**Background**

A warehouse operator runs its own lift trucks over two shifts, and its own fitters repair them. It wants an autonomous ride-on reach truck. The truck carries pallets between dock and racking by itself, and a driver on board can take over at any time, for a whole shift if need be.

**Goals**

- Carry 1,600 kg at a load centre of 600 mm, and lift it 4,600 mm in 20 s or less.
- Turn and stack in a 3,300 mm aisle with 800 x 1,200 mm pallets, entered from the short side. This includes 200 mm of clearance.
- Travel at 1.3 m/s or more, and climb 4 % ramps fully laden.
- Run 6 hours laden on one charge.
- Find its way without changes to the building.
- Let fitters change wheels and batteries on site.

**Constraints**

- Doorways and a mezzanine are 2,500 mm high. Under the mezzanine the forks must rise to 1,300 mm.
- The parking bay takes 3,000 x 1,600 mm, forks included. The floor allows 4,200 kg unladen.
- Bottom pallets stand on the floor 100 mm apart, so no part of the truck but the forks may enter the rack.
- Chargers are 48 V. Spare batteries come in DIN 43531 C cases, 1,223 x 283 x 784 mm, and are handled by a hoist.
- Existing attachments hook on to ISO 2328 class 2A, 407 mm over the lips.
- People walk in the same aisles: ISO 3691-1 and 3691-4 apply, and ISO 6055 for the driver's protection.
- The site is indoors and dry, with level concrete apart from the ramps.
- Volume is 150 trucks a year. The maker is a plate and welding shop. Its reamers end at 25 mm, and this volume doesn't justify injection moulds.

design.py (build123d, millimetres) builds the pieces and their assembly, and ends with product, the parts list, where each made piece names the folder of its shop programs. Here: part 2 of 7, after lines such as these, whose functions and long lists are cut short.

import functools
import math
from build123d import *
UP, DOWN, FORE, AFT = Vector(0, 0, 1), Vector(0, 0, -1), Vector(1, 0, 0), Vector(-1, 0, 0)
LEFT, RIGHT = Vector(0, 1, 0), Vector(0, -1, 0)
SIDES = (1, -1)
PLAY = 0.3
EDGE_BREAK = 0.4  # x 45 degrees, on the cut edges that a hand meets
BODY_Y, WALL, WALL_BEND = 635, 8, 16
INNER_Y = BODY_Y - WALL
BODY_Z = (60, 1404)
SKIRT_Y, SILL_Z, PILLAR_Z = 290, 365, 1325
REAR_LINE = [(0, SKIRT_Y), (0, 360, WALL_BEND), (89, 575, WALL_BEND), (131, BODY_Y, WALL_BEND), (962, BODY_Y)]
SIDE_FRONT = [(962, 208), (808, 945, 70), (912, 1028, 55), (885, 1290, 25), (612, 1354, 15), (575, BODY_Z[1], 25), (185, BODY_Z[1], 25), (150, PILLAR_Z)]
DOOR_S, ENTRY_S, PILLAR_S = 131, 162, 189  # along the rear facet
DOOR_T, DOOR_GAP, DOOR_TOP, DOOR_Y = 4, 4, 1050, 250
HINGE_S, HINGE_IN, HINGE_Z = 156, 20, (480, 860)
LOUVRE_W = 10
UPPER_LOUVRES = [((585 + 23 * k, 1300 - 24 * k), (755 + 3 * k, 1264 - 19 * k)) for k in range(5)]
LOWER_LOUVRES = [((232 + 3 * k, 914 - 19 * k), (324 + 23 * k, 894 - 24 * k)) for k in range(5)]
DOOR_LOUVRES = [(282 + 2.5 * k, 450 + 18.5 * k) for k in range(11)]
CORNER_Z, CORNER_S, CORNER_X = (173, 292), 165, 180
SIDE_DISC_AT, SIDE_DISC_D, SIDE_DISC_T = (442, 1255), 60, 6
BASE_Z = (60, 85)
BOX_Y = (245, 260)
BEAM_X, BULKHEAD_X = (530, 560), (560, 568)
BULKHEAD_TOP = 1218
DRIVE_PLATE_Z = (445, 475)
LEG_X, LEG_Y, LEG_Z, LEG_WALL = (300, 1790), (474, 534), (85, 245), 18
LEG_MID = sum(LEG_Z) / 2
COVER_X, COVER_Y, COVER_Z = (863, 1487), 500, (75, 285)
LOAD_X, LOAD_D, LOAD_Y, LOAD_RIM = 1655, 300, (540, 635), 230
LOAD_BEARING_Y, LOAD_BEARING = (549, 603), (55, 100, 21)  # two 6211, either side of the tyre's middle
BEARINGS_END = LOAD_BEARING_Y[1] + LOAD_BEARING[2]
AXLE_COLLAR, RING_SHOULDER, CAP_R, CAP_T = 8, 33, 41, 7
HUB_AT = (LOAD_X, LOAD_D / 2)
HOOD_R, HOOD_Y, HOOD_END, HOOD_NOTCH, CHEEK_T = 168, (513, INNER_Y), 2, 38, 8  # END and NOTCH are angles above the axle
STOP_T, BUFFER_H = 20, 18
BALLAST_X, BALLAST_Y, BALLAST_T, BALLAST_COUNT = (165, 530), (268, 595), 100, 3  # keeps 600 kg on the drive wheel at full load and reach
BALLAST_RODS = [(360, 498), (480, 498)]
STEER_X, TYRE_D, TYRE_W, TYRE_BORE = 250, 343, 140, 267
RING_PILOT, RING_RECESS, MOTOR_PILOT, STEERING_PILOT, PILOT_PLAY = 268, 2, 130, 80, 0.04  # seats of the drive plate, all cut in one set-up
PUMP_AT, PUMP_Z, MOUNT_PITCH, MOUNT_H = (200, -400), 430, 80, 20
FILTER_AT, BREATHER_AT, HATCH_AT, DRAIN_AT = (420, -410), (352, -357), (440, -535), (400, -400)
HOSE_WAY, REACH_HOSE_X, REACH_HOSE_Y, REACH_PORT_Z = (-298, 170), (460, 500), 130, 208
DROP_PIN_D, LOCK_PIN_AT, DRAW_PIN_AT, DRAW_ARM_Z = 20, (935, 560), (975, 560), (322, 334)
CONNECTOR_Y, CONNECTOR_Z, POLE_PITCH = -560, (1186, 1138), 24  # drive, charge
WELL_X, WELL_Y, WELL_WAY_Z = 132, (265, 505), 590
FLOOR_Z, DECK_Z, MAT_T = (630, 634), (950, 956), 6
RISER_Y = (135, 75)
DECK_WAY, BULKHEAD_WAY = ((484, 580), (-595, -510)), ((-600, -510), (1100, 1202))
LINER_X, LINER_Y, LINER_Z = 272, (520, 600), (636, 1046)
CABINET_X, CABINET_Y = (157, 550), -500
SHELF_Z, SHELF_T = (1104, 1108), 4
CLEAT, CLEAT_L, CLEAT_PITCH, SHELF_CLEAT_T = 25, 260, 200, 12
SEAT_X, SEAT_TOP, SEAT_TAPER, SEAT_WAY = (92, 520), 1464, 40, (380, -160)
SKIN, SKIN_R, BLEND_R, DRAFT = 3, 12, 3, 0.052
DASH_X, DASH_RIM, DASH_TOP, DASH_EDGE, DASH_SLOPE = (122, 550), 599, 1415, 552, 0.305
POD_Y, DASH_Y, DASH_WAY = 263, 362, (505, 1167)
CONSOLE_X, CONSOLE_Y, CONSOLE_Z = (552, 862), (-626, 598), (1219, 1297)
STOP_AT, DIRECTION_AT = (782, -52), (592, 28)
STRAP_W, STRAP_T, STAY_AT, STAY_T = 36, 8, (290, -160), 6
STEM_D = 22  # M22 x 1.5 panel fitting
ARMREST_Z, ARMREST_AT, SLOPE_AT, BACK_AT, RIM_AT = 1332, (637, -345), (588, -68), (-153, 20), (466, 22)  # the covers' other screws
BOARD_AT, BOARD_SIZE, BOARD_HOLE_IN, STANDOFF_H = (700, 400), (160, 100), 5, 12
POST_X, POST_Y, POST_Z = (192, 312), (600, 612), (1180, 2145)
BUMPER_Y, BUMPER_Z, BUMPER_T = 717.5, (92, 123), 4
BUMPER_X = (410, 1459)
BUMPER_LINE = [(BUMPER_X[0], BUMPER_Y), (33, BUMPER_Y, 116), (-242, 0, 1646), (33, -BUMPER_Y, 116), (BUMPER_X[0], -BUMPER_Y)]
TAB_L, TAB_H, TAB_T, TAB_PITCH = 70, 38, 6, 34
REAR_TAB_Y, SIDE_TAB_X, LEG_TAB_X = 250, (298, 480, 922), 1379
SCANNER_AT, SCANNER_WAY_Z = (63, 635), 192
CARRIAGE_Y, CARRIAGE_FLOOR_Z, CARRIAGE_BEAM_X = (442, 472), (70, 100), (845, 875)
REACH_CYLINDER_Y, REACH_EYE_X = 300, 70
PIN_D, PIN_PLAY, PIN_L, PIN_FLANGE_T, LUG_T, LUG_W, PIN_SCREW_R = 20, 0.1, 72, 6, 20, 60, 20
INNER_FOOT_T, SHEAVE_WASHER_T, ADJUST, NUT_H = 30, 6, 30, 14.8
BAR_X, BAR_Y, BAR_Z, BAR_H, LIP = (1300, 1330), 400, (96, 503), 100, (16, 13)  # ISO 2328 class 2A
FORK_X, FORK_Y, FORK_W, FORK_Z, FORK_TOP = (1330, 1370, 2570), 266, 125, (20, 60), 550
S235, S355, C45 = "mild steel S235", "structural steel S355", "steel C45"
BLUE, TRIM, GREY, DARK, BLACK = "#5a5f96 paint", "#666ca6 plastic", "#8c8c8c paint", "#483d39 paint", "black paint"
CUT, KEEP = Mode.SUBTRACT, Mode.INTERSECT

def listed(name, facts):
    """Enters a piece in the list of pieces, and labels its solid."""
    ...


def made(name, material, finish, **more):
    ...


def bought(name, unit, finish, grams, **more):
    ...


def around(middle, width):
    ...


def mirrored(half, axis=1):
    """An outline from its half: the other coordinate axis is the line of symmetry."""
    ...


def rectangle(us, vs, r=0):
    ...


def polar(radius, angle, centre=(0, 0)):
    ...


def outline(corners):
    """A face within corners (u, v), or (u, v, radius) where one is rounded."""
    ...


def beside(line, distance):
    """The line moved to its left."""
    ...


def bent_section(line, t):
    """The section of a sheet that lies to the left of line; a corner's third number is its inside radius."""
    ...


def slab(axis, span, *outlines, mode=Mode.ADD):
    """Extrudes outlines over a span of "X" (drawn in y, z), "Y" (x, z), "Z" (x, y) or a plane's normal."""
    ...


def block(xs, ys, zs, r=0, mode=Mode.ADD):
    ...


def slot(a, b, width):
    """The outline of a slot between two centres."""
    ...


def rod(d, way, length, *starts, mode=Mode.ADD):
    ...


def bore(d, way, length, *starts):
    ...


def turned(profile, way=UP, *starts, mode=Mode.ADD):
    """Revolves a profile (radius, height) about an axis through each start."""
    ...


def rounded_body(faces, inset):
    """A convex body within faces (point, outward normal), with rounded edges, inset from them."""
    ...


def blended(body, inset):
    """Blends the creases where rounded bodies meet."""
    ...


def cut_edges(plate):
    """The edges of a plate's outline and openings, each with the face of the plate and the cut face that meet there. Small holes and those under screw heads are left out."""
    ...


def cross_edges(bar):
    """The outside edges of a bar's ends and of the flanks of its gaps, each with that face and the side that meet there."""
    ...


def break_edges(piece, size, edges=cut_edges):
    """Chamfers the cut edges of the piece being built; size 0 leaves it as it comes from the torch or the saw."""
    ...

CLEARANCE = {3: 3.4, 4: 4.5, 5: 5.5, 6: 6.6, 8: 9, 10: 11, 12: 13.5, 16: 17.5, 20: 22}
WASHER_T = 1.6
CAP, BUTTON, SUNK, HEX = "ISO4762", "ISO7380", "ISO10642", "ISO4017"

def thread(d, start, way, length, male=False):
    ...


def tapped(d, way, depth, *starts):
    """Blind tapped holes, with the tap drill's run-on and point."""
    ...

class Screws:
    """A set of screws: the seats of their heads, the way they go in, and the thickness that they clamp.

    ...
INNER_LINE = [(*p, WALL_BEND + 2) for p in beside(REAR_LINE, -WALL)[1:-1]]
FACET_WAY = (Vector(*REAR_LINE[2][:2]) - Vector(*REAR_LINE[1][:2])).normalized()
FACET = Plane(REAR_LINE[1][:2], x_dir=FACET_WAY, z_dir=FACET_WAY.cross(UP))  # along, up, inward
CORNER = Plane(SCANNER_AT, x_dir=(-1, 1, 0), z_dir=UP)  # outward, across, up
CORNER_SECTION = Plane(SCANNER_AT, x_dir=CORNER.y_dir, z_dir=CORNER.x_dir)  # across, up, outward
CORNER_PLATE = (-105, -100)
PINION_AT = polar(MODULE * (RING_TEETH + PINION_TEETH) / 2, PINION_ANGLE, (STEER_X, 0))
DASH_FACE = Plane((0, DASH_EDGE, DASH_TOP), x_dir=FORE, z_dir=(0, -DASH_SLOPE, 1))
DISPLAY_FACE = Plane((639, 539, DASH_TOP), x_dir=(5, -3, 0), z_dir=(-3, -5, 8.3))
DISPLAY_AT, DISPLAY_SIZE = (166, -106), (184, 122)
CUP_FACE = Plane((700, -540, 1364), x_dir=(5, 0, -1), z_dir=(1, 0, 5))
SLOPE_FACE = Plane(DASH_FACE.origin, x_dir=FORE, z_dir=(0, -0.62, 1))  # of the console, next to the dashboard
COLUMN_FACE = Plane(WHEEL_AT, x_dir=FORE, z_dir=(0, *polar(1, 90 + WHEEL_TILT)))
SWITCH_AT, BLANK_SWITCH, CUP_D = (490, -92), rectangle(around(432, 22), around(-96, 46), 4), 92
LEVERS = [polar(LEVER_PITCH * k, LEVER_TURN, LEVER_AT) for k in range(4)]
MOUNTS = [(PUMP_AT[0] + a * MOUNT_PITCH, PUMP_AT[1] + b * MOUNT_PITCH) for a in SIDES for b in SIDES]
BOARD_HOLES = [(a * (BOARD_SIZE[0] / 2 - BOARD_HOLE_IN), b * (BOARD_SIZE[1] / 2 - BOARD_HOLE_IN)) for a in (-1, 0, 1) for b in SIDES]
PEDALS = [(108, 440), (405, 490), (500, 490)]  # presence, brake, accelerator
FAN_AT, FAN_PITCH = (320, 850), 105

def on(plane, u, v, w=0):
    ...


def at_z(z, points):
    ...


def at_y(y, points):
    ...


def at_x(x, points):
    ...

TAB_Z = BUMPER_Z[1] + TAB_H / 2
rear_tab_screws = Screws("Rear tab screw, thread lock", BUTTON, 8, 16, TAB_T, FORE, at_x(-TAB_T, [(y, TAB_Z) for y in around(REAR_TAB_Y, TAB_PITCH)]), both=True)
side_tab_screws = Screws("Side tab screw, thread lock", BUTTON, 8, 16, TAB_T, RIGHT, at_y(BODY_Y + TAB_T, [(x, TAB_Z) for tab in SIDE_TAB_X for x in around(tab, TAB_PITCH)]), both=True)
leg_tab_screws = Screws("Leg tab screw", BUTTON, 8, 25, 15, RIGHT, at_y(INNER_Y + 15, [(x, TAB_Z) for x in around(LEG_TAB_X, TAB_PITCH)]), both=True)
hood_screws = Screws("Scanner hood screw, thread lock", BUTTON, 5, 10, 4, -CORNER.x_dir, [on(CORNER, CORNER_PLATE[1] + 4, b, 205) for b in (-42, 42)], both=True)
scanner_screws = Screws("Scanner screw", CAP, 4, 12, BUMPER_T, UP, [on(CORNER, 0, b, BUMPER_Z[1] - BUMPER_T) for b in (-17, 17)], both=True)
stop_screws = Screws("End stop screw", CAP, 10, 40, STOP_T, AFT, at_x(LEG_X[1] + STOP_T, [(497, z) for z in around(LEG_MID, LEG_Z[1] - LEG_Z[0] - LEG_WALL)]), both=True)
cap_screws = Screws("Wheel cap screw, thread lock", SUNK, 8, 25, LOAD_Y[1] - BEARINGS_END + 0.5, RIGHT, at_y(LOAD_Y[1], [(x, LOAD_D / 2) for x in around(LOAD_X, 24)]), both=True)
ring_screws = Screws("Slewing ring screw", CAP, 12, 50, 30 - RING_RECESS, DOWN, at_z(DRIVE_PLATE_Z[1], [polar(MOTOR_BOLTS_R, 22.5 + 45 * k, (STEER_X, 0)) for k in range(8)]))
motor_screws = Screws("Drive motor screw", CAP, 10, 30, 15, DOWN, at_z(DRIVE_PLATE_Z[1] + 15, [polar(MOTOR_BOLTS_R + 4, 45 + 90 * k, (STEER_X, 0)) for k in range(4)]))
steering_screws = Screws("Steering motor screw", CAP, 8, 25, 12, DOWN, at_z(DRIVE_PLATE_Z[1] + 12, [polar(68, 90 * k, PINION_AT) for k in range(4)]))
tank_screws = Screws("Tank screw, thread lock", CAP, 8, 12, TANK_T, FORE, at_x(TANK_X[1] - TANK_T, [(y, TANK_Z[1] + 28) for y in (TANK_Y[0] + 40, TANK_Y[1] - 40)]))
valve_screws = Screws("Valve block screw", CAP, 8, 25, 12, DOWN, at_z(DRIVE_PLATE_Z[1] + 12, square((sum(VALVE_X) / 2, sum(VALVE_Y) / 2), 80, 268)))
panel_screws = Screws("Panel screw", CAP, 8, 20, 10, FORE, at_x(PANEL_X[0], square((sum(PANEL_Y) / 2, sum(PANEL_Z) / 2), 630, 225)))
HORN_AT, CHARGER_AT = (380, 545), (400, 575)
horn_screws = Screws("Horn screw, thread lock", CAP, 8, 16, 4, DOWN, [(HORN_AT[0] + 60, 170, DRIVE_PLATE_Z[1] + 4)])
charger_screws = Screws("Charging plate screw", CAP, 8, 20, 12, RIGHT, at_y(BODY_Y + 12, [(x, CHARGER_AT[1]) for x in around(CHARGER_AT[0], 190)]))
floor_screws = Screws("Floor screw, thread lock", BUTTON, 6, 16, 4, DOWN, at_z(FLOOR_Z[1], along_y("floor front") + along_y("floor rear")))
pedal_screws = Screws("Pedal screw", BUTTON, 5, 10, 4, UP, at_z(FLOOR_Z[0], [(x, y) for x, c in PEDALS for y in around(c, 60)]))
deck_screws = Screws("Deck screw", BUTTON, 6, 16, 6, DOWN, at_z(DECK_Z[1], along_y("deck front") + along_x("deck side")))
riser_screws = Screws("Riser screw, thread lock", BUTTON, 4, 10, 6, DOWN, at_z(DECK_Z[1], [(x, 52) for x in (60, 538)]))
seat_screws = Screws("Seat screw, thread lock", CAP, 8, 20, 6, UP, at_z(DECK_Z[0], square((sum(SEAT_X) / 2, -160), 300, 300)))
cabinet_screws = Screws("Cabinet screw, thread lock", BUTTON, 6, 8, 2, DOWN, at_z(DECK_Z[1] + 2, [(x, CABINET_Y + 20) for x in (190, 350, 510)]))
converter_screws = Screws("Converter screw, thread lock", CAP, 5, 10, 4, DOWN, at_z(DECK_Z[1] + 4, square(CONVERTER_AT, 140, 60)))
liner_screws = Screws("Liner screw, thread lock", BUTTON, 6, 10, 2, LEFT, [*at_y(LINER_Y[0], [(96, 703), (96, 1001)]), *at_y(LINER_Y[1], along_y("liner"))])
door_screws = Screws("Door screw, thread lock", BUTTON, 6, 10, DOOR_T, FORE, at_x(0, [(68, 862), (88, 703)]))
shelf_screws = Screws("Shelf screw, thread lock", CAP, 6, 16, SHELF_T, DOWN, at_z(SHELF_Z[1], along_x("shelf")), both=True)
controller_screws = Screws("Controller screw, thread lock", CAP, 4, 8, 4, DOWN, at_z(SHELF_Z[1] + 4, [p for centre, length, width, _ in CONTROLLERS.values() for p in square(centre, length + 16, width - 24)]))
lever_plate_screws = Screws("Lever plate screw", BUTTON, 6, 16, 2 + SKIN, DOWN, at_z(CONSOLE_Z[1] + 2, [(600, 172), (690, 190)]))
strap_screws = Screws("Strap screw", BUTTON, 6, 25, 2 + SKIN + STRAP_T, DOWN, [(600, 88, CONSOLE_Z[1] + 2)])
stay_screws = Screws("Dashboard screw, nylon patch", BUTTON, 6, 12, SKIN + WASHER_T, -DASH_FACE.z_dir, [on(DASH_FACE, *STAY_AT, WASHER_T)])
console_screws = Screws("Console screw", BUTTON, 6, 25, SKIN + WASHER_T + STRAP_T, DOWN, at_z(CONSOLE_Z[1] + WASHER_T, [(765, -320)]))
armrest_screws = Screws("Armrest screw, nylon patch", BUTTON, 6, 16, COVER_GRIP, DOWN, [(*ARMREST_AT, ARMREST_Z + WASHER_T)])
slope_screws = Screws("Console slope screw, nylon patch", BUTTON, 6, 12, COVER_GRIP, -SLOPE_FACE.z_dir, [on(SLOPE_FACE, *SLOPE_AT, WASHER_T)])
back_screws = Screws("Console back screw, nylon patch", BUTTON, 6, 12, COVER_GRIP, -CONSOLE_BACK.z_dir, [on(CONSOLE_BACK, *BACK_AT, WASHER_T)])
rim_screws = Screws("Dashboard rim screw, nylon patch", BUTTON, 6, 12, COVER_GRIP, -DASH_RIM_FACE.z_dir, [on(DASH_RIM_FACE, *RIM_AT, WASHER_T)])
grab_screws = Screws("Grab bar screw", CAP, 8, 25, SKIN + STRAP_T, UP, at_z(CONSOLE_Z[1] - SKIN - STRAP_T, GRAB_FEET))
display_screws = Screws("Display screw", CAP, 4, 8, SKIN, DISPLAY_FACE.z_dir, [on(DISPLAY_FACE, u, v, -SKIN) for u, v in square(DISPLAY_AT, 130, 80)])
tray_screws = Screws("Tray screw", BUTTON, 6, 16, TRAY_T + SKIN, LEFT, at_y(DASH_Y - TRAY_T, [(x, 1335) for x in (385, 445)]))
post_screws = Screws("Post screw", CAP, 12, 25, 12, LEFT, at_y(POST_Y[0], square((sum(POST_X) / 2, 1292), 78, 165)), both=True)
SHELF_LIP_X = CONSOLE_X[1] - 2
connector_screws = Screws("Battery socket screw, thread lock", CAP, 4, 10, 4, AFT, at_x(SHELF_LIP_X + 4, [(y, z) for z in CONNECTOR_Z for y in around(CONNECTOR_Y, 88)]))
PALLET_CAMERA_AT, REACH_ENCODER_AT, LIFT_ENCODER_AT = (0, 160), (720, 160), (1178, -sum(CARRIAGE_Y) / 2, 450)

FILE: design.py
pallet_camera_screws = Screws("Pallet camera screw, thread lock", CAP, 5, 16, 4, AFT, at_x(BAR_X[1] + 4, [(y, PALLET_CAMERA_AT[1]) for y in around(PALLET_CAMERA_AT[0], 110)]))
ENCODER_HOLES, WIRE_OUTLET = [(-52, 0), (52, 0)], (-42, 15, 34)
reach_encoder_screws = Screws("Reach encoder screw, thread lock", CAP, 6, 16, 4, DOWN, at_z(CARRIAGE_FLOOR_Z[1] + 4, [(REACH_ENCODER_AT[0] + u, REACH_ENCODER_AT[1] + v) for u, v in ENCODER_HOLES]))
lift_encoder_screws = Screws("Lift encoder screw, thread lock", CAP, 6, 16, 4, AFT, at_x(LIFT_ENCODER_AT[0] + 4, [(LIFT_ENCODER_AT[1] + v, LIFT_ENCODER_AT[2] - u) for u, v in ENCODER_HOLES]))
fork_sensor_screws = Screws("Fork sensor screw", CAP, 4, 20, 12, LEFT, at_y(FORK_Y - FORK_W / 2 - 12, [(x, 42) for x in (1480, 1940)]), both=True)


# ---------------------------------------------------------------- chassis

def side_plate(opening, louvres):
    """The left hand form: opening is the outline cut from its rear facet."""
    with BuildPart() as plate:
        slab("Z", BODY_Z, bent_section(REAR_LINE, -WALL))
        slab("Y", (200, BODY_Y), [(1000, 208), *SIDE_FRONT, (-10, PILLAR_Z), (-10, 1500), (1000, 1500)], mode=CUT)
        slab(FACET, (-20, 60), opening, [(CORNER_S, CORNER_Z[0], 8), (260, CORNER_Z[0]), (260, CORNER_Z[1]), (CORNER_S, CORNER_Z[1], 8)], mode=CUT)
        slab("Y", (560, BODY_Y), [(90, CORNER_Z[0]), (CORNER_X, CORNER_Z[0], 8), (CORNER_X, CORNER_Z[1], 8), (90, CORNER_Z[1])], mode=CUT)
        crease = Vector(*REAR_LINE[2][:2])
        seam = [tuple(p) for p in (crease - FACET_WAY * 3, crease, crease + (Vector(*REAR_LINE[3][:2]) - crease).normalized() * 3)]
        slab("Z", (BODY_Z[0], CORNER_Z[0]), [*beside(seam, 1), *reversed(beside(seam, -WALL - 1))], mode=CUT)  # slit that frees the strip under the scanner for bending
        slab("Y", (INNER_Y, BODY_Y), *(slot(a, b, LOUVRE_W) for a, b in louvres), mode=CUT)
        side_tab_screws.tap(WALL)
    return plate.part


@made("Left side plate", S235, BLUE)
def make_left_side_plate(edge_break=EDGE_BREAK):
    with BuildPart() as plate:
        add(side_plate([(-100, SILL_Z), (ENTRY_S, SILL_Z, 10), (ENTRY_S, 1500), (-100, 1500)], UPPER_LOUVRES))
        charger_screws.tap(WALL)
        bore(30, RIGHT, WALL, (CHARGER_AT[0], BODY_Y, CHARGER_AT[1]))
        break_edges(plate, edge_break)
    return plate.part


@made("Right side plate", S235, BLUE)
def make_right_side_plate(edge_break=EDGE_BREAK):
    opening = [(-100, SILL_Z), (DOOR_S, SILL_Z, 10), (DOOR_S, DOOR_TOP), (PILLAR_S, DOOR_TOP, 15), (PILLAR_S, 1500), (-100, 1500)]
    with BuildPart() as plate:
        add(mirror(side_plate(opening, UPPER_LOUVRES + LOWER_LOUVRES), Plane.XZ, mode=Mode.PRIVATE))
        bore(SIDE_DISC_D, LEFT, WALL, *at_y(-BODY_Y, [SIDE_DISC_AT]))
        break_edges(plate, edge_break)
    return plate.part


@made("Side disc", S235, BLUE)
def make_side_disc():
    with BuildPart() as disc:
        turned(rectangle((11, (SIDE_DISC_D - PLAY) / 2), (0, SIDE_DISC_T)), RIGHT, *at_y(-INNER_Y, [SIDE_DISC_AT]))
    return disc.part


@made("Rear skirt", S235, BLUE)
def make_rear_skirt(edge_break=EDGE_BREAK):
    with BuildPart() as skirt:
        slab("X", (0, WALL), mirrored([(SKIRT_Y - 1, SILL_Z), (SKIRT_Y - 1, BODY_Z[0]), (155, BODY_Z[0]), (92, 234, 20)], 0))
        rear_tab_screws.tap(WALL)
        break_edges(skirt, edge_break)
    return skirt.part


@made("Base plate", S355, DARK)
def make_base_plate(edge_break=EDGE_BREAK):
    with BuildPart() as plate:
        slab("Z", BASE_Z, [(WALL, BOX_Y[0]), *INNER_LINE, (COVER_X[0] - 1, INNER_Y), (COVER_X[0] - 1, LEG_Y[0] + 2), (BEAM_X[1], LEG_Y[0] + 2, 15), (BEAM_X[1], BOX_Y[0])])
        bore(60, UP, BASE_Z[1] - BASE_Z[0], (DRAIN_AT[0], -DRAIN_AT[1], BASE_Z[0]))  # under the tank's drain plug
        break_edges(plate, edge_break)
    return plate.part


@made("Wheel box wall", S355, GREY)
def make_wheel_box_wall():
    with BuildPart() as wall:
        slab("Y", BOX_Y, [(WALL, BASE_Z[1]), (BEAM_X[0], BASE_Z[1]), (BEAM_X[0], LEG_Z[1]), (BEAM_X[1], LEG_Z[1]), (BEAM_X[1], DRIVE_PLATE_Z[0]), (WALL, DRIVE_PLATE_Z[0])])
        slab("Y", BOX_Y, slot(*((x, REACH_PORT_Z) for x in REACH_HOSE_X), 30), mode=CUT)  # hose way
        bore(62, LEFT, BOX_Y[1] - BOX_Y[0], (REACH_EYE_X, BOX_Y[0], LEG_MID))  # the reach cylinder's pin goes in here
    return wall.part


@made("Cross beam", S355, GREY)
def make_cross_beam(edge_break=EDGE_BREAK):
    with BuildPart() as beam:
        slab("X", BEAM_X, rectangle((-LEG_Y[0], LEG_Y[0]), LEG_Z))
        bore(76, FORE, 30, (BEAM_X[0], REACH_CYLINDER_Y, LEG_MID))
        slab("X", BEAM_X, rectangle(around(REACH_CYLINDER_Y, 32), (LEG_MID, REACH_PORT_Z + 18), 5), mode=CUT)  # passes the cylinder's port block
        slab("X", BEAM_X, rectangle(around(HOSE_WAY[0], 66), around(HOSE_WAY[1], 100), 20), mode=CUT)
        bore(8, FORE, 30, *((BEAM_X[0], s * sum(CARRIAGE_Y) / 2, LEG_MID) for s in SIDES))
        break_edges(beam, edge_break)
    return beam.part


@made("Bulkhead", S235, "#626262 paint")
def make_bulkhead():
    with BuildPart() as wall:
        slab("X", BULKHEAD_X, rectangle((-INNER_Y, INNER_Y), (LEG_Z[1], BULKHEAD_TOP)))
        slab("X", BULKHEAD_X, rectangle(*BULKHEAD_WAY, 20), rectangle((470, 550), (1135, 1190), 20), mode=CUT)  # cable ways
        tank_screws.tap(WALL)
        panel_screws.tap(WALL)
    return wall.part


@made("Drive plate", S355, BLACK)
def make_drive_plate():
    with BuildPart() as plate:
        block((WALL + 2, BEAM_X[1]), (-BOX_Y[1], BOX_Y[1]), DRIVE_PLATE_Z)
        bore(RING_PILOT, UP, RING_RECESS, (STEER_X, 0, DRIVE_PLATE_Z[0]))
        bore(MOTOR_PILOT, UP, 30, (STEER_X, 0, DRIVE_PLATE_Z[0]))
        bore(STEERING_PILOT, UP, 30, (*PINION_AT, DRIVE_PLATE_Z[0]))
        slab("Z", DRIVE_PLATE_Z, slot(*((x, REACH_HOSE_Y) for x in REACH_HOSE_X), 46), mode=CUT)
        ring_screws.clear()
        for screws in (motor_screws, steering_screws, valve_screws, horn_screws):
            screws.tap(30)
    return plate.part


def channel(axis, span, back, tips, sides, wall):
    """A rolled channel whose web lies at y = back; sides is its span across."""
    web, (a, b) = back - wall, sides
    section = [(back, a), (back, b), (tips, b), (tips, b - wall), (web, b - wall), (web, a + wall), (tips, a + wall), (tips, a)]
    slab(axis, span, section if axis == "X" else [(v, u) for u, v in section])


def leg_channel(edge_break):
    with BuildPart() as leg:
        channel("X", LEG_X, LEG_Y[1], LEG_Y[0], LEG_Z, LEG_WALL)
        stop_screws.tap()
        break_edges(leg, edge_break, cross_edges)
    return leg.part


@made("Left leg channel", S355, GREY, threads=[thread(16, (x, y, LEG_Z[1]), DOWN, LEG_WALL) for x, y in BALLAST_RODS])
def make_left_leg_channel(edge_break=EDGE_BREAK):
    with BuildPart() as leg:
        add(leg_channel(edge_break))
        bore(16, DOWN, LEG_WALL, *((x, y, LEG_Z[1]) for x, y in BALLAST_RODS))
    return leg.part


@made("Right leg channel", S355, GREY)
def make_right_leg_channel(edge_break=EDGE_BREAK):
    return mirror(leg_channel(edge_break), Plane.XZ)


def unwelded_edges(cover):
    """The sides of a leg cover's nose are welded to the wheel hood, and keep their square edges."""
    return [(edge, *faces) for edge, *faces in cut_edges(cover) if (edge @ 0.5).X < COVER_X[1] - 1 or (edge @ 0.5).Z > COVER_Z[1] - 1]


@made("Left leg cover", S235, GREY)
def make_left_leg_cover(edge_break=EDGE_BREAK):
    nose = lambda z: LOAD_X - math.sqrt(HOOD_R ** 2 - (z - HUB_AT[1]) ** 2)  # where it meets the wheel hood
    with BuildPart() as cover:
        slab("X", (COVER_X[0], nose(COVER_Z[1] - WALL)), bent_section([(INNER_Y, COVER_Z[0]), (INNER_Y, COVER_Z[1], 10), (COVER_Y, COVER_Z[1], 10), (COVER_Y, LEG_Z[1])], WALL))
        rod(2 * HOOD_R, LEFT, BODY_Y, *at_y(0, [HUB_AT]), mode=CUT)
        block((COVER_X[1], LOAD_X), (0, BODY_Y), (0, HUB_AT[1]), mode=CUT)
        slab("Z", (COVER_Z[1] - 18, COVER_Z[1]), *(rectangle((nose(COVER_Z[1] - 18), LOAD_X), ys) for ys in ((COVER_Y, COVER_Y + 18), (INNER_Y - 18, INNER_Y))), mode=CUT)
        leg_tab_screws.tap(WALL)
        bore(11, RIGHT, WALL, *((x, INNER_Y, TAB_Z) for x in around(SIDE_TAB_X[2], TAB_PITCH)))
        bore(DROP_PIN_D + 1, DOWN, WALL, (*LOCK_PIN_AT, COVER_Z[1]))
        break_edges(cover, edge_break, unwelded_edges)
    return cover.part


@made("Right leg cover", S235, GREY)
def make_right_leg_cover(edge_break=EDGE_BREAK):
    return mirror(make_left_leg_cover(edge_break=edge_break), Plane.XZ)


@made("Leg sole", S355, GREY)
def make_leg_sole(edge_break=EDGE_BREAK):
    with BuildPart() as sole:
        block(COVER_X, (LEG_Y[1], INNER_Y - WALL), (LEG_Z[0], LEG_Z[0] + 15))
        break_edges(sole, edge_break)
    return sole.part


@made("Left wheel hood", S235, GREY)
def make_left_wheel_hood(edge_break=EDGE_BREAK):
    (x, z), r, inner = HUB_AT, HOOD_R, HOOD_R - WALL
    tip = polar(12, HOOD_END - 90, polar(r, HOOD_END, HUB_AT))
    line = [(x - r, LEG_Z[0] + 15), (x - r, z + r, inner), (x + r * math.tan(math.radians(45 - HOOD_END / 2)), z + r, inner), tip]
    with BuildPart() as hood:
        slab("Y", HOOD_Y, bent_section(line, -WALL))
        slab("Y", (HOOD_Y[0], LEG_Y[1]), [HUB_AT, polar(2 * r, HOOD_NOTCH, HUB_AT), (x + 2 * r, 0), (x - 2 * r, 0), polar(2 * r, 180 - HOOD_NOTCH, HUB_AT)], mode=CUT)
        break_edges(hood, edge_break)
    return hood.part


@made("Right wheel hood", S235, GREY)
def make_right_wheel_hood(edge_break=EDGE_BREAK):
    return mirror(make_left_wheel_hood(edge_break=edge_break), Plane.XZ)


@made("Hood cheek", S235, GREY)
def make_hood_cheek():
    with BuildPart() as cheek:
        rod(2 * (HOOD_R - WALL), LEFT, CHEEK_T, *at_y(HOOD_Y[0], [HUB_AT]))
        block((0, 2000), (0, BODY_Y), (-HOOD_R, LEG_Z[1]), mode=CUT)
    return cheek.part


@made("Stub axle", S355, "steel")
def make_stub_axle():
    seat, r, end = LOAD_BEARING_Y[0] - LEG_Y[1], LOAD_BEARING[0] / 2, BEARINGS_END - LEG_Y[1] - 0.5
    with BuildPart() as axle:
        turned([(0, 0), (40, 0), (40, AXLE_COLLAR), (RING_SHOULDER, AXLE_COLLAR + 3), (RING_SHOULDER, seat), (r, seat), (r, end - 1), (r - 1, end), (0, end)])
        tapped(8, DOWN, cap_screws.depth, *((x, 0, end) for x in around(0, 24)))
    return axle.part


@made("End stop", S355, "#b4b4b4 paint")
def make_end_stop():
    with BuildPart() as stop:
        slab("X", (LEG_X[1], LEG_X[1] + STOP_T), rectangle(around(497, 46), (78, 290), 10))
        stop_screws.clear()
        bore(8, FORE, STOP_T, (LEG_X[1], 497, LEG_MID))
    return stop.part


@made("Tip foot", S235, DARK)
def make_tip_foot():
    with BuildPart() as foot:
        turned([(0, 0), (30, 0), (35, 5), (35, 32), (0, 32)])
    return foot.part


@made("Corner plate", S235, "#a0a0a0 paint")
def make_corner_plate():
    with BuildPart() as plate:
        slab(CORNER_SECTION, CORNER_PLATE, rectangle((-88.6, 97.6), around(sum(CORNER_Z) / 2, 135)))
        hood_screws.tap(5)
        bore(14, CORNER.x_dir, 5, on(CORNER, CORNER_PLATE[0], 0, SCANNER_WAY_Z))  # cable way
    return plate.part


@made("Right corner plate", S235, "#a0a0a0 paint")
def make_right_corner_plate():
    return mirror(make_corner_plate(), Plane.XZ)


@made("Step plate", S235, BLUE)
def make_step_plate():
    with BuildPart() as plate:
        slab("Z", (SILL_Z - 5, SILL_Z), [(WALL, BOX_Y[1]), INNER_LINE[0], tuple(on(FACET, ENTRY_S + 5, 0, WALL))[:2], (WELL_X + 10, WELL_Y[1] + 6), (WELL_X + 10, BOX_Y[1])])
    return plate.part


@made("Step well", S235, BLUE)
def make_step_well():
    with BuildPart() as well:
        slab("Z", (SILL_Z, FLOOR_Z[0]), bent_section([(WALL, WELL_Y[0]), (WELL_X, WELL_Y[0], 3), (WELL_X, WELL_Y[1], 3), (71, WELL_Y[1])], -3))
        bore(14, FORE, 3, (WELL_X, PEDALS[0][1], WELL_WAY_Z))  # cable way
    return well.part


def cleat(thickness):
    with BuildPart() as bar:
        block(around(0, CLEAT_L), around(0, CLEAT), (-thickness, 0))
        bore(6, DOWN, thickness, *((x, 0, 0) for x in around(0, CLEAT_PITCH)))
    return bar.part


@made("Cleat", S235, BLUE)
def make_cleat():
    return cleat(CLEAT)

@made("Shelf cleat", S235, BLUE)
def make_shelf_cleat():
    return cleat(SHELF_CLEAT_T)


@made("Liner strip", S235, BLUE)
def make_liner_strip():
    with BuildPart() as strip:
        slab("Y", (LINER_Y[0] + 2, LINER_Y[0] + 10), rectangle((79.2, 112), (680, 1025)))
        liner_screws.tap(8)
    return strip.part


@made("Post pad", S355, BLUE)
def make_post_pad():
    with BuildPart() as pad:
        slab("Y", (POST_Y[1], INNER_Y), rectangle(POST_X, (POST_Z[0], 1395), 8))
        post_screws.tap(15)
    return pad.part


@made("Fan strip", S235, BLUE)
def make_fan_strip():
    with BuildPart() as strip:
        block(around(0, 16), (0, 12), around(0, FAN_PITCH + 36))
        bore(4, LEFT, 12, *((0, 0, z) for z in around(0, FAN_PITCH)))
    return strip.part


def lug(length, pin_d, screw_r):
    """An eye for a pin on the z axis; its root lies toward +x."""
    with BuildPart() as eye:
        slab("Z", around(0, LUG_T), [(length, -LUG_W / 2), (length, LUG_W / 2), (-LUG_W / 2, LUG_W / 2, LUG_W / 2), (-LUG_W / 2, -LUG_W / 2, LUG_W / 2)])
        bore(pin_d, UP, LUG_T, (0, 0, -LUG_T / 2))
        bore(6, UP, LUG_T, (screw_r, 0, -LUG_T / 2))
    return eye.part


def flanged_pin(d, screw_r):
    """A pin that points to -z. Its flange stands on z = 0, with the hole for its screw toward +x."""
    r, rim = (d - PIN_PLAY) / 2, screw_r + 7.5
    turned([(0, -PIN_L), (r - 1, -PIN_L), (r, 1 - PIN_L), (r, 0), (rim, 0), (rim, PIN_FLANGE_T - 0.5), (rim - 0.5, PIN_FLANGE_T), (0, PIN_FLANGE_T)])
    bore(CLEARANCE[6], UP, PIN_FLANGE_T, (screw_r, 0, 0))


@made("Cylinder lug", S355, GREY)
def make_cylinder_lug():
    return lug(LEG_MID - BASE_Z[1], PIN_D, PIN_SCREW_R)


@made("Flange pin", "alloy steel 42CrMo4", "steel")
def make_flange_pin():
    with BuildPart() as pin:
        flanged_pin(PIN_D, PIN_SCREW_R)
    return pin.part


PUMP_TABLE_X, PUMP_TABLE_Y, PUMP_TABLE_T = around(PUMP_AT[0], 194), around(PUMP_AT[1], 232), 8


@made("Pump leg", S235, BLACK)
def make_pump_leg():
    ys = around(0, PUMP_TABLE_T)
    with BuildPart() as leg:
        slab("Y", ys, rectangle(PUMP_TABLE_X, (BASE_Z[1], PUMP_Z - PUMP_TABLE_T)))
        slab("Y", ys, [(PUMP_AT[0], 90, 22), (PUMP_AT[0] + 80, 380, 18), (PUMP_AT[0] - 80, 380, 18)], mode=CUT)
    return leg.part


@made("Pump table", S235, BLACK)
def make_pump_table():
    with BuildPart() as table:
        block(PUMP_TABLE_X, PUMP_TABLE_Y, (PUMP_Z - PUMP_TABLE_T, PUMP_Z))
        bore(140, DOWN, PUMP_TABLE_T, (*PUMP_AT, PUMP_Z))
        bore(8, DOWN, PUMP_TABLE_T, *at_z(PUMP_Z, MOUNTS))
    return table.part


@made("Ballast plate", S235, BLACK)
def make_ballast_plate():
    with BuildPart() as plate:
        block(BALLAST_X, BALLAST_Y, (0, BALLAST_T), 20)
        bore(20.5, UP, BALLAST_T, *((x, y, 0) for x, y in BALLAST_RODS))
    return plate.part


BALLAST_ROD_L = BALLAST_COUNT * BALLAST_T + 40


@listed("Ballast rod", {"bought": f"ROD M16x{BALLAST_ROD_L}", "finish": "zinc steel"})
def make_ballast_rod():
    with BuildPart() as stud:
        rod(16, DOWN, BALLAST_ROD_L, (0, 0, 0))
    return stud.part


def nut_m16():
    with BuildPart() as nut:
        slab("Z", (0, NUT_H), [polar(24 / math.sqrt(3), 60 * k) for k in range(6)])
        bore(16, UP, NUT_H, (0, 0, 0))
    return nut.part


@listed("Ballast nut", {"bought": "ISO4032 M16", "finish": "zinc steel"})
def make_ballast_nut():
    return nut_m16()


@bought("Reach buffer", "rubber buffer 30 x 18 with M8 stud", "black rubber", 30, material="rubber NR", threads=[thread(8, (0, 0, 0), DOWN, 15, True)])
def make_reach_buffer():
    with BuildPart() as buffer:
        turned([(0, -15), (4, -15), (4, 0), (14, 0), (14, BUFFER_H - 4), (11, BUFFER_H - PLAY), (0, BUFFER_H - PLAY)])
    return buffer.part


# ---------------------------------------------------------------- bumper

@made("Rear bumper plate", S235, GREY)
def make_rear_bumper_plate(edge_break=EDGE_BREAK):
    inside = [(BUMPER_X[0], BODY_Y), *((x, y, WALL_BEND + WALL) for x, y, _ in reversed(REAR_LINE[1:-1]))]
    with BuildPart() as plate:
        slab("Z", (BUMPER_Z[1] - BUMPER_T, BUMPER_Z[1]), [*bent_section(BUMPER_LINE, BUMPER_T)[:5], *reversed(mirrored(inside))])
        scanner_screws.clear()
        break_edges(plate, edge_break)
    return plate.part


def edges_in_reach(lip):
    """The backs of the lip's slots lie under the bumper plate, and keep their square edges."""
    is_back = lambda spot, face: face.normal_at(spot).X > 0.5 and BUMPER_Z[0] + 1 < spot.Z < BUMPER_Z[1] - BUMPER_T - 1
    return [(edge, face, cut) for edge, face, cut in cut_edges(lip) if not is_back(edge @ 0.5, face)]


@made("Rear bumper lip", S235, GREY)
def make_rear_bumper_lip(edge_break=EDGE_BREAK):
    radius = BUMPER_LINE[2][2]
    centre = (outline(bent_section(BUMPER_LINE, BUMPER_T)).bounding_box().min.X + radius + BUMPER_T, 0)
    with BuildPart() as lip:
        slab("Z", (BUMPER_Z[0], BUMPER_Z[1] - BUMPER_T), bent_section(BUMPER_LINE, BUMPER_T))
        for angle in (-20, -10, 0, 10, 20):  # slots for the contact strip
            plane = Plane(polar(radius, 180 + angle, centre), x_dir=polar(1, 270 + angle), z_dir=polar(1, 180 + angle))
            slab(plane, (-2, 8), slot((-5, 106), (5, 106), 7), mode=CUT)
        break_edges(lip, edge_break, edges_in_reach)
    return lip.part


@made("Side bumper", S235, GREY)
def make_side_bumper(edge_break=EDGE_BREAK):
    with BuildPart() as bumper:
        slab("X", (BUMPER_X[0] + 1, BUMPER_X[1]), bent_section([(BUMPER_Y, BUMPER_Z[0]), (BUMPER_Y, BUMPER_Z[1], 4), (BODY_Y, BUMPER_Z[1])], BUMPER_T))
        middle = (sum(BUMPER_X) + 1) / 2
        slab("Y", (BUMPER_Y - BUMPER_T, BUMPER_Y), *(slot((middle + dx - 5, 102), (middle + dx + 5, 102), 7) for dx in (-490, -163, 163, 490)), mode=CUT)
        break_edges(bumper, edge_break)
    return bumper.part


def tab(thickness):
    with BuildPart() as plate:
        slab("Y", (0, thickness), [(-TAB_L / 2, 0), (TAB_L / 2, 0), (TAB_L / 2, TAB_H, 8), (-TAB_L / 2, TAB_H, 8)])
        if thickness < 9:
            slab("Y", (0, thickness), *(slot((x - 4, TAB_H / 2), (x + 4, TAB_H / 2), 9) for x in around(0, TAB_PITCH)), mode=CUT)
        else:
            bore(9, LEFT, thickness, *((x, 0, TAB_H / 2) for x in around(0, TAB_PITCH)))
    return plate.part


@made("Bumper tab", S235, "#5c5552 paint")
def make_bumper_tab():
    return tab(TAB_T)


@made("Leg tab", S235, GREY)
def make_leg_tab():
    return tab(15)


@made("Scanner fence", S235, GREY)
def make_scanner_fence():
    with BuildPart() as fence:
        slab("Z", (0, 28), bent_section(mirrored([(-50, -58), (46, -58, 30)]), 3))
    return fence.part


@made("Scanner hood", S235, "#a0a0a0 paint")
def make_scanner_hood():
    top, back = CORNER_Z[1] - 3, CORNER_PLATE[1] + 4
    with BuildPart() as hood:
        slab("X", (-80, 43), bent_section([(108, top - 18), (55, top, 4), (-55, top, 4), (-108, top - 18)], 3))
        for s in SIDES:
            wing = Plane((0, s * 55, top), x_dir=FORE, z_dir=(0, s * 18, 53))
            slab(wing, (-6, 3), [(43, s * 4), (-48, s * 57), (50, s * 57), (50, s * 4)], mode=CUT)
        block((back, -80), (-50, 50), (top - 3, top))
    return hood.part


@made("Scanner hood back", S235, "#a0a0a0 paint")
def make_scanner_hood_back():
    with BuildPart() as back:
        slab("Z", (CORNER_Z[0] + 4, CORNER_Z[1] - 16), bent_section(mirrored([(-50, 64), (CORNER_PLATE[1], 64, 4)]), 4))
        slab("X", (CORNER_PLATE[1], CORNER_PLATE[1] + 4), rectangle((-50, 50), (CORNER_Z[1] - 16, CORNER_Z[1] - 3)))
        bore(14, FORE, 4, (CORNER_PLATE[1], 0, SCANNER_WAY_Z))  # cable way
        bore(CLEARANCE[hood_screws.d], FORE, 4, *((CORNER_PLATE[1], b, 205) for b in (-42, 42)))
    return back.part


SCANNER = "2D safety laser scanner 24 V 3 W, 270 degrees"


@bought("Corner scanner base", SCANNER, "#2f86d0 plastic", 110, threads=[thread(4, (0, b, 0), UP, scanner_screws.depth) for b in (-17, 17)])
def make_corner_scanner_base():
    with BuildPart() as base:
        block((-25, 25), (-25, 25), (0, 28), 4)
        tapped(4, UP, scanner_screws.depth, *((0, b, 0) for b in (-17, 17)))
        rod(12, AFT, 8, (-25, 0, 15))  # M12 socket
    return base.part


@bought("Corner scanner window", SCANNER, "#303030 plastic", 60)
def make_corner_scanner_window():
    with BuildPart() as head:
        block((-25, 25), (-25, 25), (28, 31), 4)
        turned([(0, 31), (21, 31), (18, 72, 3), (0, 72)])
    return head.part


# ---------------------------------------------------------------- cab

FLOOR_EDGE = [(DOOR_T + 1, WELL_Y[0] - 3), (60, WELL_Y[0] - 3, 6), (60, WELL_Y[1] - 3), (78, WELL_Y[1]), (78, LINER_Y[0] - 2), (LINER_X + 4, LINER_Y[0] - 2, 4),
              (LINER_X + 4, LINER_Y[1] - 2), (BULKHEAD_X[0] - 1, LINER_Y[1] - 2)]


@made("Floor plate", S235, BLUE)
def make_floor_plate(edge_break=EDGE_BREAK):
    with BuildPart() as floor:
        slab("Z", FLOOR_Z, [(DOOR_T + 1, RISER_Y[0] - 15), *FLOOR_EDGE, (BULKHEAD_X[0] - 1, RISER_Y[0] - 15)])
        floor_screws.clear()
        pedal_screws.clear()
        bore(14, UP, 4, *at_z(FLOOR_Z[0], PEDALS))  # cable ways
        break_edges(floor, edge_break)
    return floor.part


def ribbed_mat(corners, z, holes=()):
    ys = [y for _, y, *_ in corners]
    with BuildPart() as mat:
        slab("Z", (z, z + MAT_T), corners)
        slab("X", (-10, 600), *([(y, z + MAT_T), (y + 1, z + MAT_T - 2), (y + 4, z + MAT_T - 2), (y + 5, z + MAT_T)] for y in range(int(min(ys)) + 7, int(max(ys)) - 7, 12)), mode=CUT)
        if holes:
            slab("Z", (z, z + MAT_T), *holes, mode=CUT)
    return mat.part


@made("Floor mat", "rubber NR", "#8a8a86 rubber")
def make_floor_mat():
    corners = [(DOOR_T + 1, RISER_Y[0] + 1), *FLOOR_EDGE, (BULKHEAD_X[0] - 1, RISER_Y[0] + 1)]
    return ribbed_mat(corners, FLOOR_Z[1], [rectangle(around(x, 76), around(y, 106), 6) for x, y in PEDALS] + [rectangle(around(seat.X, 16), around(seat.Y, 16), 8) for seat, _ in floor_screws.seats])


@made("Step mat", "rubber NR", "#54463f rubber")
def make_step_mat():
    return ribbed_mat([(0, WELL_Y[0] + 1), REAR_LINE[1][:2], (52, WELL_Y[1] - 20), (68, WELL_Y[1] - 20), (74, WELL_Y[1] - 1), (WELL_X - 1, WELL_Y[1] - 1, 4), (WELL_X - 1, WELL_Y[0] + 1, 4)], SILL_Z)


@made("Riser", S235, BLUE)
def make_riser(edge_break=EDGE_BREAK):
    lean = math.atan2(RISER_Y[0] - RISER_Y[1], DECK_Z[0] - FLOOR_Z[1])
    with BuildPart() as riser:
        slab("X", (10, BULKHEAD_X[0] - 2), bent_section([(RISER_Y[0], FLOOR_Z[1] + 4 * math.sin(lean)), (RISER_Y[1], DECK_Z[0], 5), (35, DECK_Z[0])], 4))
        riser_screws.tap(4)
        break_edges(riser, edge_break)
    return riser.part


@made("Door jamb", S235, BLUE)
def make_door_jamb():
    with BuildPart() as jamb:
        slab("X", (DOOR_T, 10), [(RISER_Y[0] - 4, 650), (RISER_Y[1] + 1, 935), (45, 935, 8), (70, 650, 8)])
        door_screws.tap(6)
    return jamb.part


@made("Seat deck", S235, BLUE)
def make_seat_deck(edge_break=EDGE_BREAK):
    edge = [(x + 1, -y + 1, r) for x, y, r in INNER_LINE]
    with BuildPart() as deck:
        slab("Z", DECK_Z, [(WALL + 3, RISER_Y[1]), *edge, (POST_X[0] - 4, 1 - INNER_Y), (POST_X[0] - 4, -560, 10), (POST_X[1] + 2, -560, 10), (POST_X[1] + 2, 1 - INNER_Y), (BULKHEAD_X[0] - 1, 1 - INNER_Y), (BULKHEAD_X[0] - 1, RISER_Y[1])])
        block(*DECK_WAY, DECK_Z, 15, CUT)  # cable way, open to the edge so that the deck comes off with the cables in place
        bore(14, UP, 6, (*SEAT_WAY, DECK_Z[0]))  # cable way
        for screws in (deck_screws, riser_screws, seat_screws):
            screws.clear()
        cabinet_screws.tap(6)
        converter_screws.tap(6)
        break_edges(deck, edge_break)
    return deck.part


@made("Rear door", S235, BLUE)
def make_rear_door(edge_break=EDGE_BREAK):
    bottom, bend_y = SILL_Z + DOOR_GAP, REAR_LINE[1][1]
    with BuildPart() as door:
        slab("Z", (bottom, DOOR_TOP), bent_section([(0, -DOOR_Y), (0, bend_y, 6), tuple(on(FACET, DOOR_S - DOOR_GAP, 0))[:2]], -DOOR_T))
        slab("X", (0, DOOR_T), [(-260, FLOOR_Z[1]), (-124, FLOOR_Z[1], 10), (-70, DECK_Z[1] + 2, 15), (bend_y - 15, DOOR_TOP), (bend_y - 15, 1100), (-260, 1100)], mode=CUT)
        slab(FACET, (-1, DOOR_T), [(DOOR_S - 20, bottom), (DOOR_S, bottom), (DOOR_S, bottom + 20)], [(DOOR_S - 20, DOOR_TOP), (DOOR_S, DOOR_TOP), (DOOR_S, DOOR_TOP - 20)], mode=CUT)
        louvre = lambda start, end, z: [(start, z - LOUVRE_W / 2, LOUVRE_W / 2), (end, z - LOUVRE_W / 2), (end, z + LOUVRE_W / 2), (start, z + LOUVRE_W / 2, LOUVRE_W / 2)]
        slab("X", (0, 8), *(louvre(y, bend_y + 8, z) for y, z in DOOR_LOUVRES), mode=CUT)
        slab(FACET, (-1, 8), *(louvre(48, -8, z) for _, z in DOOR_LOUVRES), mode=CUT)
        mirror(about=Plane.XZ, mode=Mode.REPLACE)
        door_screws.clear()
        break_edges(door, edge_break)
    return door.part


HINGE_PLANE = Plane(on(FACET, HINGE_S, 0, HINGE_IN), x_dir=FACET.x_dir, z_dir=DOWN)  # along the facet, inward, down
HINGE_H = 30


@bought("Hinge pin half", "concealed weld-on lift-off hinge, 90 degrees, pin half", "steel", 150)
def make_hinge_pin_half():
    with BuildPart() as half:
        slab(HINGE_PLANE, (0, HINGE_H), [(-8, WALL - HINGE_IN), (34, WALL - HINGE_IN), (34, -4), (8, 8, 4), (-8, 8, 7)])
        rod(8, UP, 25, HINGE_PLANE.origin)
        mirror(about=Plane.XZ, mode=Mode.REPLACE)
    return half.part


@bought("Hinge socket half", "concealed weld-on lift-off hinge, 90 degrees, swan neck half", "steel", 240)
def make_hinge_socket_half():
    skin = DOOR_T - HINGE_IN
    with BuildPart() as half:
        slab(HINGE_PLANE, (-HINGE_H, 0), [(4, 0), (4, 42, 8), (-42, 42, 36), (-42, skin + 4), (-66, skin + 4), (-66, skin), (-35, skin), (-35, 35, 29), (-4, 35), (-4, 0)])
        rod(16, UP, HINGE_H, HINGE_PLANE.origin)
        bore(8.3, UP, HINGE_H, HINGE_PLANE.origin)
        mirror(about=Plane.XZ, mode=Mode.REPLACE)
    return half.part


@made("Liner", S235, BLUE)
def make_liner():
    with BuildPart() as liner:
        slab("Z", LINER_Z, bent_section([(79, LINER_Y[0]), (LINER_X + 2, LINER_Y[0], 2), (LINER_X + 2, LINER_Y[1], 2), (BULKHEAD_X[0] - 2, LINER_Y[1])], 2))
        slab("X", (LINER_X - 2, 600), [(LINER_Y[0] + 7, LINER_Z[1]), (LINER_Y[1] - 8, 998), (610, 998), (610, LINER_Z[1])], mode=CUT)
        liner_screws.clear()
    return liner.part


@made("Cabinet", S235, BLUE)
def make_cabinet(edge_break=EDGE_BREAK):
    with BuildPart() as cabinet:
        slab("X", CABINET_X, bent_section([(CABINET_Y + 35, DECK_Z[1] + 2), (CABINET_Y, DECK_Z[1] + 2, 2), (CABINET_Y, BODY_Z[1], 2), (1 - INNER_Y, BODY_Z[1])], 2))
        block((POST_X[0] - 2, POST_X[1] + 2), (-BODY_Y, 10 - POST_Y[0]), (BODY_Z[1] - 2, BODY_Z[1]), mode=CUT)
        cabinet_screws.clear()
        break_edges(cabinet, edge_break)
    return cabinet.part


@made("Cabinet end", S235, DARK)
def make_cabinet_end(edge_break=EDGE_BREAK):
    with BuildPart() as end:
        slab("X", (CABINET_X[0], CABINET_X[0] + 2), rectangle((2 - INNER_Y, CABINET_Y - 2), (DECK_Z[1] + 1, BODY_Z[1] - 2), 3))
        break_edges(end, edge_break)
    return end.part


@made("Shelf", S235, BLUE)
def make_shelf():
    with BuildPart() as shelf:
        slab("Y", (1 - INNER_Y, INNER_Y - 1), bent_section([(BULKHEAD_X[1] + 1, SHELF_Z[0]), (SHELF_LIP_X, SHELF_Z[0], SHELF_T), (SHELF_LIP_X, BULKHEAD_TOP)], SHELF_T))
        slab("X", (SHELF_LIP_X - SHELF_T, SHELF_LIP_X), *(connector_face(PLUG_W - 7, PLUG_H - 3, z) for z in CONNECTOR_Z), mode=CUT)
        connector_screws.tap(SHELF_T)
        shelf_screws.clear()
        controller_screws.tap(SHELF_T)
        bore(4.2, UP, SHELF_T, *((BOARD_AT[0] + x, BOARD_AT[1] + y, SHELF_Z[0]) for x, y in BOARD_HOLES))
    return shelf.part


def cover_post(length):
    with BuildPart() as post:
        rod(16, UP, length, (0, 0, 0))
        tapped(6, DOWN, 16, (0, 0, length))
    return post.part


@made("Console post", S235, BLUE)
def make_console_post():
    return cover_post(CONSOLE_Z[1] - SKIN - SHELF_Z[1])


@made("Strap post", S235, BLUE)
def make_strap_post():
    return cover_post(CONSOLE_Z[1] - SKIN - STRAP_T - SHELF_Z[1])


@made("Armrest post", S235, BLUE)
def make_armrest_post():
    return cover_post(ARMREST_Z - SKIN - SHELF_Z[1])


@made("Console stay", S235, BLUE)
def make_console_stay():
    knee, tip = (tuple(on(SLOPE_FACE, 0, SLOPE_AT[1] + v, -SKIN))[1:] for v in (36, -15))
    with BuildPart() as stay:
        slab("X", around(SLOPE_AT[0], 30), bent_section([(knee[0], SHELF_Z[1]), (*knee, STAY_T), tip], STAY_T))
        slope_screws.tap(STAY_T)
    return stay.part


@made("Console lug", S235, "#626262 paint")
def make_console_lug():  # on the bulkhead's top edge
    inside = lambda z: CONSOLE_X[0] + SKIN * math.hypot(1, DRAFT) + DRAFT * (z - CONSOLE_Z[0])
    low, high = BULKHEAD_TOP, BULKHEAD_TOP + 34
    with BuildPart() as lug:
        slab("Y", around(-BACK_AT[0], 20), [(inside(low), low), (BULKHEAD_X[1], low), (BULKHEAD_X[1], high), (inside(high), high)])
        back_screws.tap(15)
    return lug.part


@made("Dashboard lug", S235, GREY)
def make_dashboard_lug():
    (x, y, _), top = rim_screws.seats[0][0], lambda y: DASH_TOP - SKIN * math.hypot(1, DRAFT) + DRAFT * (y - DASH_EDGE)
    with BuildPart() as lug:
        slab("X", around(x - 5, 30), [(POST_Y[0], top(POST_Y[0])), (y - 12, top(y - 12)), (y - 12, top(y) - 10), (POST_Y[0], top(y) - 10)])
        rim_screws.tap(15)
    return lug.part


@made("Dashboard stay", S235, GREY)
def make_dashboard_stay():
    knee, tip = (tuple(on(DASH_FACE, 0, v, -SKIN))[1:] for v in (-35, STAY_AT[1] - 15))
    with BuildPart() as stay:
        slab("X", around(STAY_AT[0], 50), bent_section([(POST_Y[0], knee[1]), (*knee, STAY_T), tip], STAY_T))
        stay_screws.tap(STAY_T)
    return stay.part


@made("Dashboard post", S235, GREY)
def make_dashboard_post():
    return cover_post(POST_Y[0] - DASH_Y - SKIN)


def dashboard_form(inset):
    """The steering pod and the panel beside it. It is drawn toward -y."""
    shared = [((0, DASH_EDGE, DASH_TOP), (0, -DRAFT, 1)), (DASH_FACE.origin, DASH_FACE.z_dir), ((0, DASH_RIM + 40, 0), LEFT)]
    pod = [((0, POD_Y, 0), RIGHT), ((0, DASH_RIM, 1005), (0, -215, -336)), ((DASH_X[0], DASH_RIM, 0), (-1, -DRAFT, 0)), ((350, DASH_RIM, 0), (1, -DRAFT, 0)), ((200, DASH_EDGE, DASH_TOP), (-0.62, -0.06, 0.78))]
    panel = [((0, DASH_Y, 0), RIGHT), ((0, DASH_RIM, 1050), (0, -150, -237)), ((280, 0, 0), AFT), ((DASH_X[1], DASH_RIM, 0), (1, -DRAFT, 0))]
    return rounded_body(shared + pod, inset) + rounded_body(shared + panel, inset)


@made("Dashboard", "ABS", TRIM)
def make_dashboard():
    with BuildPart() as dash:
        add(dashboard_form(0))
        add(dashboard_form(SKIN), mode=CUT)
        block((0, 600), (DASH_RIM, 700), (900, 1500), mode=CUT)
        bore(24, AFT, 20, (DASH_X[1], *DASH_WAY))  # cable way
        bore(24, -COLUMN_FACE.z_dir, 60, COLUMN_FACE.origin)
        bore(STEM_D + 0.5, -DASH_FACE.z_dir, SKIN, on(DASH_FACE, *SWITCH_AT))
        slab(DASH_FACE, (-SKIN, 0), BLANK_SWITCH, mode=CUT)
        stay_screws.clear()
        rim_screws.clear()
        tray_screws.clear()
    return dash.part


def console_form(inset):
    """The deck, the display pod, the rim, the armrest and the raised end with the cup, into which the tray runs on. It is drawn upward."""
    def mound(xs, ys, top, *more):
        walls = [((xs[0], 0, CONSOLE_Z[0]), (-1, 0, DRAFT)), ((xs[1], 0, CONSOLE_Z[0]), (1, 0, DRAFT)), ((0, ys[0], CONSOLE_Z[0]), (0, -1, DRAFT)), ((0, ys[1], CONSOLE_Z[0]), (0, 1, DRAFT))]
        return rounded_body([*walls, ((0, 0, top), UP), ((0, 0, CONSOLE_Z[0] - 40), DOWN), *more], inset)
    (rear, front), (right, left) = CONSOLE_X, CONSOLE_Y
    corner = lambda x: ((x, left, CONSOLE_Z[0]), (1, 1, 2 * DRAFT))
    mounds = [mound((580, front - 2), (150, left - 2), DASH_TOP, corner(794), (DISPLAY_FACE.origin, DISPLAY_FACE.z_dir)),
              mound((rear + 2, 700), (300, left - 5), DASH_TOP - 3, (SLOPE_FACE.origin, SLOPE_FACE.z_dir)),
              mound((812, front - 5), (right + 60, 340), 1330),
              mound((rear + 2, 782), (right + 2, -450), BODY_Z[1] - 6, (CUP_FACE.origin, CUP_FACE.z_dir)),
              mound((rear + 2, front - 2), (right + 2, -550), BODY_Z[1] - 6, (CUP_FACE.origin, CUP_FACE.z_dir)),
              mound((rear + 5, 695), (-500, -135), ARMREST_Z),
              mound((660, 840), (-222, -172), 1314)]
    return blended(mound(CONSOLE_X, CONSOLE_Y, CONSOLE_Z[1], corner(800)) + mounds, inset)


KEY_SWITCH_AT, SOCKET_AT = (54, -36), (279, -128)


@made("Console", "ABS", TRIM)
def make_console():
    with BuildPart() as console:
        add(console_form(0))
        add(console_form(SKIN), mode=CUT)
        block((500, 900), (-700, 700), (1100, CONSOLE_Z[0]), mode=CUT)
        bore(CUP_D, -CUP_FACE.z_dir, SKIN, CUP_FACE.origin)
        bore(STEM_D + 0.5, DOWN, SKIN, *at_z(CONSOLE_Z[1], [*LEVERS, STOP_AT, DIRECTION_AT]))
        bore(STEM_D + 0.5, -DISPLAY_FACE.z_dir, SKIN, *(on(DISPLAY_FACE, *p) for p in (KEY_SWITCH_AT, SOCKET_AT, DISPLAY_AT)))
        for screws in (lever_plate_screws, strap_screws, console_screws, armrest_screws, slope_screws, back_screws, grab_screws, display_screws):
            screws.clear()
    return console.part


def washer(d):
    with BuildPart() as ring:
        turned(rectangle((d / 2 + 0.2, d), (0, WASHER_T)))
    return ring.part


@listed("Console washer", {"bought": "ISO7089 M6", "finish": "zinc steel"})
def make_console_washer():
    return washer(6)


@listed("Dashboard washer", {"bought": "ISO7089 M6", "finish": "zinc steel"})
def make_dashboard_washer():
    return washer(6)
